**Kick-off: three-phase bridge rectifier module**

Makers of small wind generators, battery chargers, small welders and drives need a compact module that turns three-phase AC into DC. They fit it in a clean, dry cabinet, which also gives protection against touch. A failed module is exchanged, not repaired.

**Electrical**
- Supply 400 V, 50 Hz. Output 50 A DC continuous, bolted to the customer's cooler, which has forced air and stays at or below 65 °C.
- Some buyers have a fan but no cooler. They need 15 A in air of 50 °C.
- Survive a 500 A half-cycle while an outside fuse clears.
- Live parts to body: 2,500 V AC for one minute, and the air clearance that IEC 60664-1 asks for 230/400 V mains (4 kV surge).
- At least 6 mm of air between terminals.

**Connections**
- Three AC and two DC terminals, for M3 ring lugs or soldered cable. Each takes a 40 N straight pull to IEC 60068-2-21.
- Phase order must not matter. Plus and minus must be told apart at a glance.

**Mounting**
- The cooler is flat. Two M4 screws come through its 4.5 mm holes from behind and are tightened to 1.2 Nm. The holes lie on one line, 25 to 45 mm apart depending on the customer.
- Exposed metal of the body must be earthed through a mounting screw.

**Limits**
- 65 mm long, 36 mm wide, 40 mm high over the cooler with terminals; 80 g.
- Cabinet air from -25 to +50 °C.

**Volume:** 100,000 a year.

**Making:** we are an ordinary power-electronics assembler, with soldering, dispensing, a press shop, moulding and machining. Outside suppliers offer sheet metal, circuit boards, castings, technical ceramics, profiles, semiconductors, rubber parts and plating.

# The design

## What 50 A asks of each diode and conductor

A three-phase bridge has six diodes. Each conducts for a third of the time, so at 50 A:

- diode: 50/3 = 17 A mean, 50/√3 = 29 A rms
- AC terminal: 50 × √(2/3) = 41 A rms
- DC terminal: 50 A
- loss: two diodes in series at about 1 V each, 100 W in all, or 17 W a diode
- reverse voltage: 400 × √2 = 566 V, or 622 V with the mains 10% high. I take 1,000 V chips rated 25 A mean.

The hard part is to pass 100 W through insulation into a body that is earthed, in a space 36 mm wide.

## Where the heat goes, with and without a cooler

| Choice | Taken | Alternative | Why it loses |
|---|---|---|---|
| Body | finned aluminium trough | flat metal base, plastic frame | At the full 65 x 36 mm it shows the air 23 cm². At 15 A (30 W) and 50 W/m²K that is 30/(0.0023 × 50) = 260 K |
| Diodes | bare 5 mm chips | six packages of about 16 x 21 mm | 63 x 32 mm before any lead or terminal |
| Insulation | 0.6 mm alumina | 0.05 mm polyimide film | About 50 K across the film under the smaller rail, against 5 K |
| Fixing | T-slot | tapped holes | One hole spacing suits one cooler |

The trough has three fins a side, 1 mm thick at 4.7 mm pitch. Fins and outer walls give about 115 cm², so 30 W in a fan's air costs 30/(0.0115 × 50) = 52 K. The lowest fins also form the 57 x 33 mm seat on the cooler.

The T-slot is 7.3 x 3.7 mm with a 4.4 mm mouth. It holds DIN 562 M4 square nuts, stops them turning and lets them slide to the customer's holes. At 1.2 Nm a screw pulls about 1.2/(0.2 × 0.004) = 1,500 N. The nut bears on 2 × 1.3 × 7 = 18 mm², so the lips see 82 MPa, or about 130 MPa with an oiled thread, against a yield of about 170 MPa. The aluminium stays bare, so a screw can earth it.

## Two rails below, three straps above

Three chips lie cathode down on a plus rail and three anode down on a minus rail. Each phase then needs one flat strap over the tops of two chips. With all six chips cathode down, the floor would carry four live islands, and each phase piece would have to step from one level to the other. The price of my layout is that polarity must be watched in assembly. A cell looks much the same either way up, so a polarity test of each soldered bridge must be added before it is glued in.

All five conductors are 0.8 mm copper, each with its terminal blade bent up from the same strip, so there is no joint between them. The rails are 8 mm wide: 50/6.4 = 7.8 A/mm². Blades are 7.5 mm wide: 8.3 A/mm², and 9.6 A/mm² at their edge notches. That is high for a busbar, but the paths are short and the rails are cooled through the alumina. A hot blade, 19 mm high, makes only 50² × 0.075 mΩ = 0.2 W.

The plus blade stands on the far side of the minus rail. A leg of the plus rail therefore runs round the end of the minus rail, 2.5 mm away. The minus chips are shifted to make room for it, and the straps are cranked to reach them. Each strap's toe is 9 mm wide, so one strap shape covers all three positions.

## Keeping copper off the chip's glass edge

The anode stands only 0.1 mm proud of a glassed rim. A copper disc, 4 mm across and 0.8 mm thick, on each face moves rail and strap away and leaves 1.9 mm between them for resin.

The discs also take surge heat. A 500 A half-cycle carries 500 × 2/π × 0.01 = 3.2 C, about 4.8 J at 1.5 V. The chip alone (12 mJ/K) would rise by some 400 K; with two discs (82 mJ/K) it rises by about 58 K.

## Insulating the rails from an earthed floor

The alumina plate is 50 x 25 mm. The rails end 3 mm short of its ends, so the path to the floor is 3 + 0.6 = 3.6 mm. Along the sides the plate overhangs the 23 mm floor by 1 mm over two gutters, which lengthens the path there. Silicone joins plate, floor and rails, and gives as metal and ceramic expand differently.

## Closing the trough for the pour

Epoxy seals the chips and takes the cables' pull off the solder. It covers the straps by 3.2 mm. Lips and ribs on the walls key it in.

A cap dams each end. Its shoulders are 0.08 mm tight under the lips and press its sole onto the floor. Play of 0.15 mm at each wall takes up the profile's scatter. The soles also locate the alumina plate. One cap is red, at the plus end, and one black.

## Pieces and processes at 100,000 a year

| Piece | Count | Material | Process | What it asks of the shape |
|---|---|---|---|---|
| Heat sink | 1 | aluminium 6063-T6 | extruded, sawn, tumbled | one constant section, round fin tips |
| End cap | 2 | PBT-GF30 V0 | injection moulded, one tool, two colours | 0.75° draft, walls near 2 mm |
| Insulator | 1 | alumina | punched from cast tape, fired | plain plate, play for shrinkage |
| Rails | 2 | copper ETP, nickel-plated | stamped | one thickness, 0.8 mm bend radius |
| Phase strap | 3 | same | stamped | same |
| Contact disc | 12 | same | blanked | flat, no burrs |
| Diode chip | 6 | silicon | bought | solderable faces |
| Potting | 1 | filled epoxy | poured, then degassed | open top, gaps that fill |

Die casting the sink would need a slide for the T-slot and draft on fins 14 mm deep. Extrusion gives both straight from the die.

## Order of assembly

1. Solder each chip between two discs and test the cell.
2. Set the rails in a graphite jig, add six cells and three straps, and solder in a furnace.
3. Press both caps into the sink, corner blocks flush with its sawn ends.
4. Glue in the insulator, then the bridge, with the blades centred by a fixture. Cure under a weight.
5. Seal the cap seams with thickened epoxy and let it gel. Fill the level trough, degas and cure.

## Check against the brief

- **50 A on a 65 °C cooler:** to be tested. I estimate the chips at 80 K over the cooler, so 145 °C against their 150 °C. A badly pasted seat would make them too hot. Before release, a spine wider than 5.4 mm must be worked out, and the paste's thickness set for the customer.
- **15 A with a fan only:** to be tested; 52 K over air at the sink, plus the rise inside. Still air alone supports only about 5 A.
- **500 A half-cycle:** to be tested, from hot: 145 + 58 = 203 °C, for which the chips' maker must confirm a surge rating.
- **2,500 V for a minute:** to be tested on every module. The 3.6 mm path falls to 3.2 mm with the plate at the end of its play.
- **IEC 60664-1 clearance, 3 mm:** met, 3.6 mm from blade to bare wall at the worst place. The rails' width pushes the DC row this far out. A body 32 mm wide would leave 3.1 mm at nominal sizes, and a blade 0.2 mm out of place would fall short. The body is therefore 33 mm wide, of the 36 allowed, and such a blade still has 3.6 - 0.2 = 3.4 mm.
- **6 mm between terminals:** met, 7.5 mm.
- **M3 lugs or solder:** met, 3.4 mm holes. Standard M3 lugs do not take 10 mm² cable, so at the full 50 A the cable is soldered.
- **40 N pull:** to be tested. Beside the hole the copper sees 40/3.3 = 12 MPa.
- **Phase order, polarity marking:** met, by three equal AC blades and the cap colours.
- **Screws 25 to 45 mm apart:** met, up to 50 mm. The slot's lips need a flat cooler behind them, and the screws must reach 3.2 to 4.2 mm past the seat: through the nut, but short of the slot's roof.
- **Earthing:** met, through bare aluminium and nut.
- **Size:** met, 57.6 x 33 x 35.6 mm, of 65 x 36 x 40 mm.
- **Mass:** met, 70 g of 80 g: sink 35 g (227 mm² × 57 mm × 2.7 g/cm³), copper 13 g, the rest resin, caps and alumina.
- **-25 to +50 °C:** to be tested by thermal cycling.

Two weak spots remain. Soldering softens the copper, so a side force of about 7 N at the hole starts to bend a blade (0.8 mm³ × 75 MPa / 8.6 mm); cables need support, and the nut must be held while a lug is tightened. Buyers have yet to agree to this; if they don't, the blades need thicker strip. The profile also scatters more than the caps' 0.08 mm grip. A tight section shaves the shoulders, and a loose one leaves the cap to the epoxy bead. The shoulders therefore still need crush ribs that span the scatter. I estimate 70 MPa in the cap's cheek, to be tested.

design.py (build123d, millimetres) builds the pieces and their assembly, and ends with product, the parts list, where each made piece names the folder of its shop programs. Its other words: joins: how the copies of a body hold; order: each copy with the way it comes from, and how far; stands: false if it is held, hung or bolted down; mounted: what a wall, door or bench holds; in_place: wound, tied or threaded where it sits; yearly: how many are made in a year; spec: the ratings, loads, sizes and flows of such a product; tools: tool points with their payload.

FILE: design.py
"""Three-phase bridge rectifier, 50 A 1000 V, potted in its finned heat sink."""
from math import cos, radians, tan

from build123d import *


# Pieces are drawn as the module is potted: x along it, y across it, z up from the mounting face.

# Heat sink
LENGTH, WIDTH, HEIGHT = 57, 33, 24
FINS, FIN_T, FIN_PITCH, EDGE_R = 3, 1, 4.7, 0.4
SERRATION_PITCH, SERRATION_R, SERRATION_DEPTH = 1, 0.8, 0.1
SPINE_W, FORK_W = 5.4, 10.4
SLOT_W, SLOT_MOUTH = 7.3, 4.4  # T-slot for DIN 562 M4 square nuts, 7 x 7 x 2.2
TROUGH_Z, GUTTER_Z, FLOOR_Z = 14.3, 15.3, 16.2
FLOOR_W, FLOOR_SLOPE, WALL_T = 23, 0.5, 1.5
LIP_W, LIP_T, LIP_R = 0.7, 1, 0.5
RIB_Z, RIB_R, RIB_H = 19.7, 1, 0.7
TROUGH_W = WIDTH - 2 * WALL_T

# End caps
CAP_L, CAP_TOP = 4.6, 27.2
CAP_PLAY, CAP_DRAFT = 0.15, 0.75  # the play at each wall takes up the extrusion's scatter
CAP_GRIP = 0.08  # press fit between the floor and the underside of the lips
SOLE_L, SOLE_TOP, SEAT_PLAY = 8, 17.5, 0.4
PLUG_W = TROUGH_W - 2 * CAP_PLAY
BOW_R, BOW_T, BOW_PROUD = 26, 2.2, 0.3
BOW_X = BOW_PROUD - BOW_T - BOW_R
POCKET_W, POCKET_Z, POCKET_DRAFT = 25.6, 18.3, 3

# Blades
STRIP_T, BEND_R, CORNER_R = 0.8, 0.8, 0.4
BLADE_W, BLADE_Y, BLADE_TOP = 7.5, 10.5, 35.6  # 3.6 of air to the lips; IEC 60664-1 asks 3 for the 4 kV surge of 230/400 V mains
AC_PITCH, DC_X = 15, 15.5
HOLE_D, HOLE_DOWN = 3.4, 3.1  # ISO 273 clearance for an M3 screw and ring lug
NOTCH_D, NOTCH_DEPTH, NOTCH_DOWN = 1.8, 0.5, 5.6
NOTCH_X = BLADE_W / 2 + NOTCH_D / 2 - NOTCH_DEPTH
BEND_Y = -BLADE_Y + STRIP_T / 2 + BEND_R

# Bridge
INSULATOR_L, INSULATOR_W, INSULATOR_T, INSULATOR_R = 50, 25, 0.6, 7
CHIP_W, CHIP_T, ANODE_W, ANODE_H = 5, 0.3, 4.4, 0.1
DISC_D, DISC_T = 4, STRIP_T  # leaves room between rail and strap for the jig, and then the resin
RAIL_W, RAIL_GAP, RAIL_END, RAIL_R, FOOT_R = 8, 2.5, 22, 6, 1.5
NECK_Y, KNEE_Y, SLANT = -8.5, -7, 25  # where the rails meet their blades, and how the plus leg passes the minus rail
PLUS_Y, MINUS_Y = 5.5, -3  # the rows of chips, near the spine
STAGGER, MINUS_PITCH = 5, 13  # the minus chips stand aside for the plus leg, and in from their rail's ends
DC_INNER, DC_OUTER = DC_X - BLADE_W / 2, DC_X + BLADE_W / 2
RAIL_Z = FLOOR_Z + INSULATOR_T
CHIP_Z = RAIL_Z + STRIP_T + DISC_T + CHIP_T / 2
STRAP_Z = CHIP_Z + CHIP_T / 2 + DISC_T

# Potting
RESIN_Z = 23.5
MENISCUS_H, MENISCUS_R, MENISCUS_LAND = 0.4, 1, 0.1  # kept low, as the pour ends level

# Places
PHASE_XS = (-AC_PITCH, 0, AC_PITCH)
RED_AT, BLACK_AT = (Rot(Z=angle) * Pos(X=LENGTH / 2) for angle in (0, 180))
INSULATOR_AT, RAILS_AT = Pos(Z=FLOOR_Z), Pos(Z=RAIL_Z)
STRAPS_AT = [Pos(x, 0, STRAP_Z) * Rot(Z=180) for x in PHASE_XS]
CHIPS_AT = [Pos(x, PLUS_Y, CHIP_Z) for x in PHASE_XS]  # cathodes on the plus rail
CHIPS_AT += [Pos(i * MINUS_PITCH - STAGGER, MINUS_Y, CHIP_Z) * Rot(X=180) for i in (-1, 0, 1)]  # anodes on the minus rail
DISCS_AT = [Pos(Z=side * (CHIP_T + DISC_T) / 2) * at for side in (-1, 1) for at in CHIPS_AT]
ON_SIDE = Pos(Z=WIDTH / 2) * Rot(X=90)


def trough_section():
    """The room in and over the trough: a raised floor between two gutters, and a rib and a lip on each wall that key caps and resin."""
    with BuildSketch() as section:
        with Locations((0, GUTTER_Z)):
            Rectangle(TROUGH_W / 2, HEIGHT - GUTTER_Z, align=Align.MIN)
        Polygon((0, GUTTER_Z), (FLOOR_W / 2 + FLOOR_SLOPE, GUTTER_Z), (FLOOR_W / 2, FLOOR_Z), (0, FLOOR_Z), align=None, mode=Mode.SUBTRACT)
        with Locations((TROUGH_W / 2, HEIGHT)):
            Rectangle(LIP_W, LIP_T, align=Align.MAX, mode=Mode.SUBTRACT)
        with Locations((TROUGH_W / 2 + RIB_R - RIB_H, RIB_Z)):
            Circle(RIB_R, mode=Mode.SUBTRACT)
        with Locations((0, HEIGHT)):
            Rectangle(WIDTH / 2, CAP_TOP + CAP_PLAY - HEIGHT, align=Align.MIN)
        fillet(section.vertices().sort_by_distance((TROUGH_W / 2 - LIP_W, HEIGHT, 0))[0], LIP_R)
        mirror(about=Plane.YZ)
    return section.sketch


def make_heat_sink():
    """One extruded section: trough, spine, three serrated fins a side, and a fork with the T-slot."""
    with BuildPart() as sink:
        with BuildSketch(Plane.YZ) as section:
            Rectangle(SPINE_W / 2, TROUGH_Z, align=Align.MIN)
            Rectangle(FORK_W / 2, FIN_PITCH + FIN_T, align=Align.MIN)
            with Locations([(0, i * FIN_PITCH) for i in range(FINS)]):
                Rectangle(WIDTH / 2, FIN_T, align=Align.MIN)
            with Locations((0, TROUGH_Z)):
                Rectangle(WIDTH / 2, HEIGHT - TROUGH_Z, align=Align.MIN)
            fillet(section.vertices().filter_by(lambda v: v.X > SLOT_MOUTH / 2), EDGE_R)
            Rectangle(SLOT_MOUTH / 2, FIN_T, align=Align.MIN, mode=Mode.SUBTRACT)
            with Locations((0, FIN_T)):
                Rectangle(SLOT_W / 2, FIN_PITCH - FIN_T, align=Align.MIN, mode=Mode.SUBTRACT)
            for i in range(FINS):
                reach = (WIDTH - (SPINE_W if i else FORK_W)) / 2 - SERRATION_PITCH
                level = i * FIN_PITCH + FIN_T + SERRATION_R - SERRATION_DEPTH
                with Locations([(WIDTH / 2 - (k + 1) * SERRATION_PITCH, level) for k in range(int(reach / SERRATION_PITCH))]):
                    Circle(SERRATION_R, mode=Mode.SUBTRACT)
            mirror(about=Plane.YZ)
            add(trough_section(), mode=Mode.SUBTRACT)
        extrude(amount=LENGTH / 2, both=True)
    return sink.part


def insulator_outline(play=0):
    """The insulator seen from above; with play, its seat between the caps."""
    with BuildSketch() as outline:
        RectangleRounded(INSULATOR_L + 2 * play, INSULATOR_W + 2 * play, INSULATOR_R + play)
    return outline.sketch


def cap_pocket():
    """The hollow outside a cap's bowed wall, between its cheeks and above its foot."""
    with BuildPart() as pocket:
        with BuildSketch(Plane.YZ):
            with Locations((0, CAP_TOP)):
                Rectangle(POCKET_W, 2 * (CAP_TOP - POCKET_Z))
        extrude(amount=-CAP_L, taper=POCKET_DRAFT)
        with Locations((BOW_X, 0, CAP_TOP)):
            Cylinder(BOW_R + BOW_T, HEIGHT, rotation=(0, 0, 180), mode=Mode.SUBTRACT)
    return pocket.part


def make_end_cap():
    """A bowed dam between two corner blocks, pressed into the end of the trough."""
    with BuildPart() as cap:
        with BuildSketch(Plane.YZ):
            offset(trough_section(), -CAP_PLAY, kind=Kind.INTERSECTION, mode=Mode.ADD)
            # Shoulders wedge under the lips and press the sole onto the floor; their draft is the lead-in
            with Locations((0, HEIGHT - LIP_T + CAP_GRIP)):
                Rectangle(PLUG_W, LIP_T, align=(Align.CENTER, Align.MAX))
        extrude(amount=CAP_L, dir=(-1, 0, 0), taper=CAP_DRAFT)
        add(cap_pocket(), mode=Mode.SUBTRACT)
        with BuildSketch(Plane.XY.offset(POCKET_Z)):
            with Locations(Pos(BOW_X, 0) * Rot(Z=180)):
                Circle(BOW_R + BOW_T)
            split(bisect_by=Plane.YZ)
        extrude(amount=CAP_TOP - POCKET_Z)
        with Locations((BOW_X, 0, HEIGHT)):
            Cylinder(BOW_R, HEIGHT, rotation=(0, 0, 180), mode=Mode.SUBTRACT)
        # The sole shuts floor and gutters, and runs on round the insulator's corners
        with BuildSketch(Plane.YZ):
            add(trough_section())
            Rectangle(PLUG_W, 2 * SOLE_TOP, mode=Mode.INTERSECT)
        extrude(amount=SOLE_L, dir=(-1, 0, 0), taper=CAP_DRAFT)
        extrude(Pos(X=-LENGTH / 2) * insulator_outline(SEAT_PLAY), SOLE_TOP, mode=Mode.SUBTRACT)
    return cap.part


def conductor(foot, height):
    """A flat foot with a blade bent up from it. foot: corners (x, y, radius) from one end of the bend round to the other."""
    blade_x = (foot[0][0] + foot[-1][0]) / 2
    root = STRIP_T + BEND_R
    with BuildPart() as strip:
        with BuildSketch() as plan:
            Polygon(*[corner[:2] for corner in foot], align=None)
            for x, y, radius in foot[1:-1]:
                fillet(plan.vertices().sort_by_distance((x, y, 0))[0], radius)
        extrude(amount=STRIP_T)
        revolve(strip.faces().sort_by(Axis.Y)[0], Axis((0, BEND_Y, root), (-1, 0, 0)), 90)
        with BuildSketch(Plane.XZ.shift_origin((blade_x, 0, height)).offset(BLADE_Y)) as blade:
            Rectangle(BLADE_W, height - root, align=(Align.CENTER, Align.MAX))
            fillet(blade.vertices().group_by(Axis.Y)[-1], CORNER_R)
            with Locations((0, -HOLE_DOWN)):
                Circle(HOLE_D / 2, mode=Mode.SUBTRACT)
            with Locations((-NOTCH_X, -NOTCH_DOWN), (NOTCH_X, -NOTCH_DOWN)):
                Circle(NOTCH_D / 2, mode=Mode.SUBTRACT)
        extrude(amount=STRIP_T / 2, both=True)
    return strip.part


def strap_foot():
    # Over one plus chip, then cranked into a toe that covers any of the three minus chips
    half, toe_half = BLADE_W / 2, AC_PITCH - MINUS_PITCH + CHIP_W / 2
    knee, ankle, toe = DISC_D / 2 - PLUS_Y, -MINUS_Y - FOOT_R, -MINUS_Y + CHIP_W / 2
    return [(half, BEND_Y, 0), (half, -PLUS_Y, FOOT_R), (STAGGER + toe_half, ankle, FOOT_R), (STAGGER + toe_half, toe, FOOT_R),
            (STAGGER - toe_half, toe, FOOT_R), (-half, knee, FOOT_R), (-half, BEND_Y, 0)]


def plus_foot():
    # Under three chips, with a leg round the end of the minus rail
    near, leg = NECK_Y + RAIL_W + RAIL_GAP, RAIL_END - RAIL_W
    hip = KNEE_Y + (leg - DC_INNER) / tan(radians(SLANT))
    return [(DC_OUTER, BEND_Y, 0), (DC_OUTER, NECK_Y, CORNER_R), (RAIL_END, KNEE_Y, 2 * FOOT_R), (RAIL_END, near + RAIL_W, RAIL_R),
            (-RAIL_END, near + RAIL_W, RAIL_R), (-RAIL_END, near, FOOT_R),
            (leg, near, FOOT_R), (leg, hip, FOOT_R), (DC_INNER, KNEE_Y, FOOT_R), (DC_INNER, BEND_Y, 0)]


def minus_foot():
    # Under three chips, slanted off where the plus rail's leg passes
    far, end = NECK_Y + RAIL_W, DC_INNER - RAIL_GAP / cos(radians(SLANT))
    return [(-DC_INNER, BEND_Y, 0), (-DC_INNER, NECK_Y, CORNER_R),
            *[(end + (y - KNEE_Y) * tan(radians(SLANT)), y, FOOT_R) for y in (NECK_Y, far)],
            (-RAIL_END, far, FOOT_R), (-RAIL_END, KNEE_Y, 2 * FOOT_R), (-DC_OUTER, NECK_Y, CORNER_R), (-DC_OUTER, BEND_Y, 0)]


def make_phase_strap():
    return conductor(strap_foot(), BLADE_TOP - STRAP_Z)


def make_plus_rail():
    return conductor(plus_foot(), BLADE_TOP - RAIL_Z)


def make_minus_rail():
    return conductor(minus_foot(), BLADE_TOP - RAIL_Z)


def make_insulator():
    """Alumina plate that passes the heat and stands 2500 V between rails and sink."""
    with BuildPart() as plate:
        extrude(insulator_outline(), INSULATOR_T)
    return plate.part


def make_contact_disc():
    """Takes up surge heat, and keeps rail and strap off the chip's edge."""
    with BuildPart() as disc:
        Cylinder(DISC_D / 2, DISC_T)
    return disc.part


def make_diode_chip():
    """Cathode below; the anode stands inside its glassed rim on top."""
    with BuildPart() as chip:
        Box(CHIP_W, CHIP_W, CHIP_T)
        with BuildSketch(Plane.XY.offset(CHIP_T / 2)):
            Rectangle(CHIP_W, CHIP_W)
            Rectangle(ANODE_W, ANODE_W, mode=Mode.SUBTRACT)
        extrude(amount=-ANODE_H, mode=Mode.SUBTRACT)
    return chip.part


def make_potting():
    """Epoxy that fills the trough between the caps, covers the inside of the lips, and climbs a little at caps and blades."""
    with BuildPart() as resin:
        with BuildSketch() as plan:
            with Locations(Pos(LENGTH / 2 + BOW_X, 0) * Rot(Z=180)):
                Circle(BOW_R)
            Rectangle(LENGTH, WIDTH, mode=Mode.INTERSECT)
            Rectangle(LENGTH - 2 * CAP_L, WIDTH)
            mirror(about=Plane.YZ)
        extrude(amount=RESIN_Z + MENISCUS_H)
        with BuildSketch(Plane.YZ):
            add(trough_section())
        extrude(amount=LENGTH / 2, both=True, mode=Mode.INTERSECT)
        with BuildSketch():  # the caps' soles
            Rectangle(LENGTH, WIDTH)
            Rectangle(LENGTH - 2 * SOLE_L, WIDTH, mode=Mode.SUBTRACT)
            add(insulator_outline(SEAT_PLAY), mode=Mode.SUBTRACT)
        extrude(amount=SOLE_TOP, mode=Mode.SUBTRACT)
        with BuildPart(mode=Mode.SUBTRACT) as air:
            with BuildSketch(Plane.XY.offset(RESIN_Z)) as surface:
                offset(plan.sketch, -MENISCUS_LAND, mode=Mode.ADD)
                Rectangle(LENGTH, TROUGH_W - 2 * LIP_W, mode=Mode.INTERSECT)
                fillet(surface.vertices().group_by(lambda v: abs(v.Y))[-1], 1.5 * MENISCUS_R)
                with Locations([(x, BLADE_Y) for x in PHASE_XS] + [(-DC_X, -BLADE_Y), (DC_X, -BLADE_Y)]):
                    RectangleRounded(BLADE_W + 2 * MENISCUS_LAND, STRIP_T + 2 * MENISCUS_LAND, 2 * MENISCUS_LAND, mode=Mode.SUBTRACT)
            extrude(amount=2 * MENISCUS_R)
            fillet(air.edges().group_by(Axis.Z)[0], MENISCUS_R)
        for piece, places in ((make_insulator(), [INSULATOR_AT]), (make_plus_rail(), [RAILS_AT]), (make_minus_rail(), [RAILS_AT]),
                              (make_phase_strap(), STRAPS_AT), (make_contact_disc(), DISCS_AT), (make_diode_chip(), CHIPS_AT)):
            with Locations(places):
                add(piece, mode=Mode.SUBTRACT)
    return resin.part


if __name__ == "__main__":
    cap, strap, disc, chip = make_end_cap(), make_phase_strap(), make_contact_disc(), make_diode_chip()
    assembly = Compound(children=[
        ON_SIDE * make_heat_sink(),  # Heat sink-1
        ON_SIDE * RED_AT * cap,  # Red end cap-1
        ON_SIDE * BLACK_AT * cap,  # Black end cap-1
        ON_SIDE * INSULATOR_AT * make_insulator(),  # Insulator-1
        ON_SIDE * RAILS_AT * make_plus_rail(),  # Plus rail-1
        ON_SIDE * RAILS_AT * make_minus_rail(),  # Minus rail-1
        *[ON_SIDE * at * disc for at in DISCS_AT],  # Contact disc
        *[ON_SIDE * at * chip for at in CHIPS_AT],  # Diode chip
        *[ON_SIDE * at * strap for at in STRAPS_AT],  # Phase strap
        ON_SIDE * make_potting(),  # Potting-1
    ])

CAPS = ["Red end cap-1", "Black end cap-1"]
RAILS = ["Plus rail-1", "Minus rail-1"]
STRAPS = [f"Phase strap-{n}" for n in range(1, 4)]
CHIPS = [f"Diode chip-{n}" for n in range(1, 7)]
LOWER_DISCS = [f"Contact disc-{n}" for n in range(1, 7)]
UPPER_DISCS = [f"Contact disc-{n}" for n in range(7, 13)]
ARMS = [(RAILS[i // 3], LOWER_DISCS[i], CHIPS[i], UPPER_DISCS[i], STRAPS[i % 3]) for i in range(6)]
CELLS = {f"cell {n}": arm[1:4] for n, arm in enumerate(ARMS, 1)}
FRONT = [0, -1, 0]

product = {
    "name": "Three-phase bridge rectifier module 50 A 1000 V",
    "yearly": 100000,
    "pieces": {
        "Heat sink": {"folder": "heat_sink", "material": "aluminium 6063-T6", "finish": "aluminium"},
        "Red end cap": {"folder": "end_cap", "material": "PBT-GF30 V0", "finish": "#c0342e plastic"},
        "Black end cap": {"folder": "end_cap", "material": "PBT-GF30 V0", "finish": "black plastic"},
        "Insulator": {"folder": "insulator", "material": "ceramic Al2O3", "finish": "white ceramic"},
        "Plus rail": {"folder": "plus_rail", "material": "copper ETP", "finish": "nickel"},
        "Minus rail": {"folder": "minus_rail", "material": "copper ETP", "finish": "nickel"},
        "Phase strap": {"folder": "phase_strap", "material": "copper ETP", "finish": "nickel"},
        "Contact disc": {"folder": "contact_disc", "material": "copper ETP", "finish": "nickel"},
        # 25 A is the chip's mean rating, 17 W its loss at 50 A out of the bridge
        "Diode chip": {"bought": "glass-passivated rectifier diode chip 5 x 5, 1000 V 25 A, 17 W", "material": "crystal silicon",
                       "finish": "dark grey", "grams": 0.02},
        "Potting": {"folder": "potting", "material": "cast epoxy", "finish": "#0c0a0a gloss plastic"},
    },
    "joins": [
        *[[a, b, "solder"] for arm in ARMS for a, b in zip(arm, arm[1:])],  # high-lead solder, in a furnace; films not drawn
        *[[copy, "Heat sink-1", "press"] for copy in CAPS],  # by a platen that lands on the sawn end
        # Silicone of 2 W/mK, which gives as metal and alumina grow apart; its films of 0.05, cured under a weight, are not drawn
        *[[copy, "Insulator-1", "glue"] for copy in ["Heat sink-1", *RAILS]],
        # The resin also bonds to insulator, discs and chips, and fills the caps' play
        *[["Potting-1", copy, "glue"] for copy in ["Heat sink-1", *CAPS, *RAILS, *STRAPS]],
    ],
    "order": [
        # Each chip is first soldered between its discs in a pocket jig, and tested as a cell
        *[{"group": cell, "steps": [{"put": [copy], "from": FRONT, "travel": 5} for copy in stack]} for cell, stack in CELLS.items()],
        {"group": "bridge", "steps": [
            {"put": RAILS},  # a graphite jig, with combs that draw out sideways, locates the bridge until it is soldered
            *[{"put": [f"@{cell}"], "from": FRONT, "travel": 25} for cell in CELLS],
            {"put": STRAPS, "from": FRONT, "travel": 25}]},
        {"put": ["Heat sink-1"]},
        {"put": ["Red end cap-1"], "from": [1, 0, 0], "travel": 10},
        {"put": ["Black end cap-1"], "from": [-1, 0, 0], "travel": 10},
        {"put": ["Insulator-1"], "from": FRONT, "travel": 20},
        {"put": ["@bridge"], "from": FRONT, "travel": 20},  # a fixture centres the blades until the resin has cured
        # A bead of the same epoxy, thickened, is gelled along each cap's seam; then the trough is filled, facing up
        {"put": ["Potting-1"], "in_place": "poured"},
    ],
    # Two M4 screws at 1.2 Nm come through 4.5 holes of a flat cooler into square nuts, which clamp the slot's lips against it.
    # The sink is bare, so a ring lug under one screw's head earths it. The installer provides these, the fuses and a clean, dry cabinet.
    "stands": False, "mounted": ["Heat sink-1"],
    "spec": {
        "size": [LENGTH + 2 * BOW_PROUD, BLADE_TOP, WIDTH], "grams": 70,
        "volts": 400, "amps": 50, "hz": 50, "ka": 0.5, "watts_lost": 100, "ip": 0,  # ka: one half-cycle's surge
        # At 50 A the chips, good for 150 C, run about 80 K over the cooler; about 5 A alone in still air
        "cooling": "forced air, bolted with paste to a cooler of 65 C at most",
        "loads": [{"on": copy, "newtons": 40, "way": FRONT} for copy in STRAPS + RAILS],  # a wire's pull, IEC 60068-2-21
        "mates": [*[[copy, "lug M3"] for copy in STRAPS + RAILS], ["Heat sink-1", "T-slot for M4 nut"]],
        "swap": {"pull": FRONT, "grip": "Heat sink-1", "release": "screws", "live": False, "tools": True},
    },
}
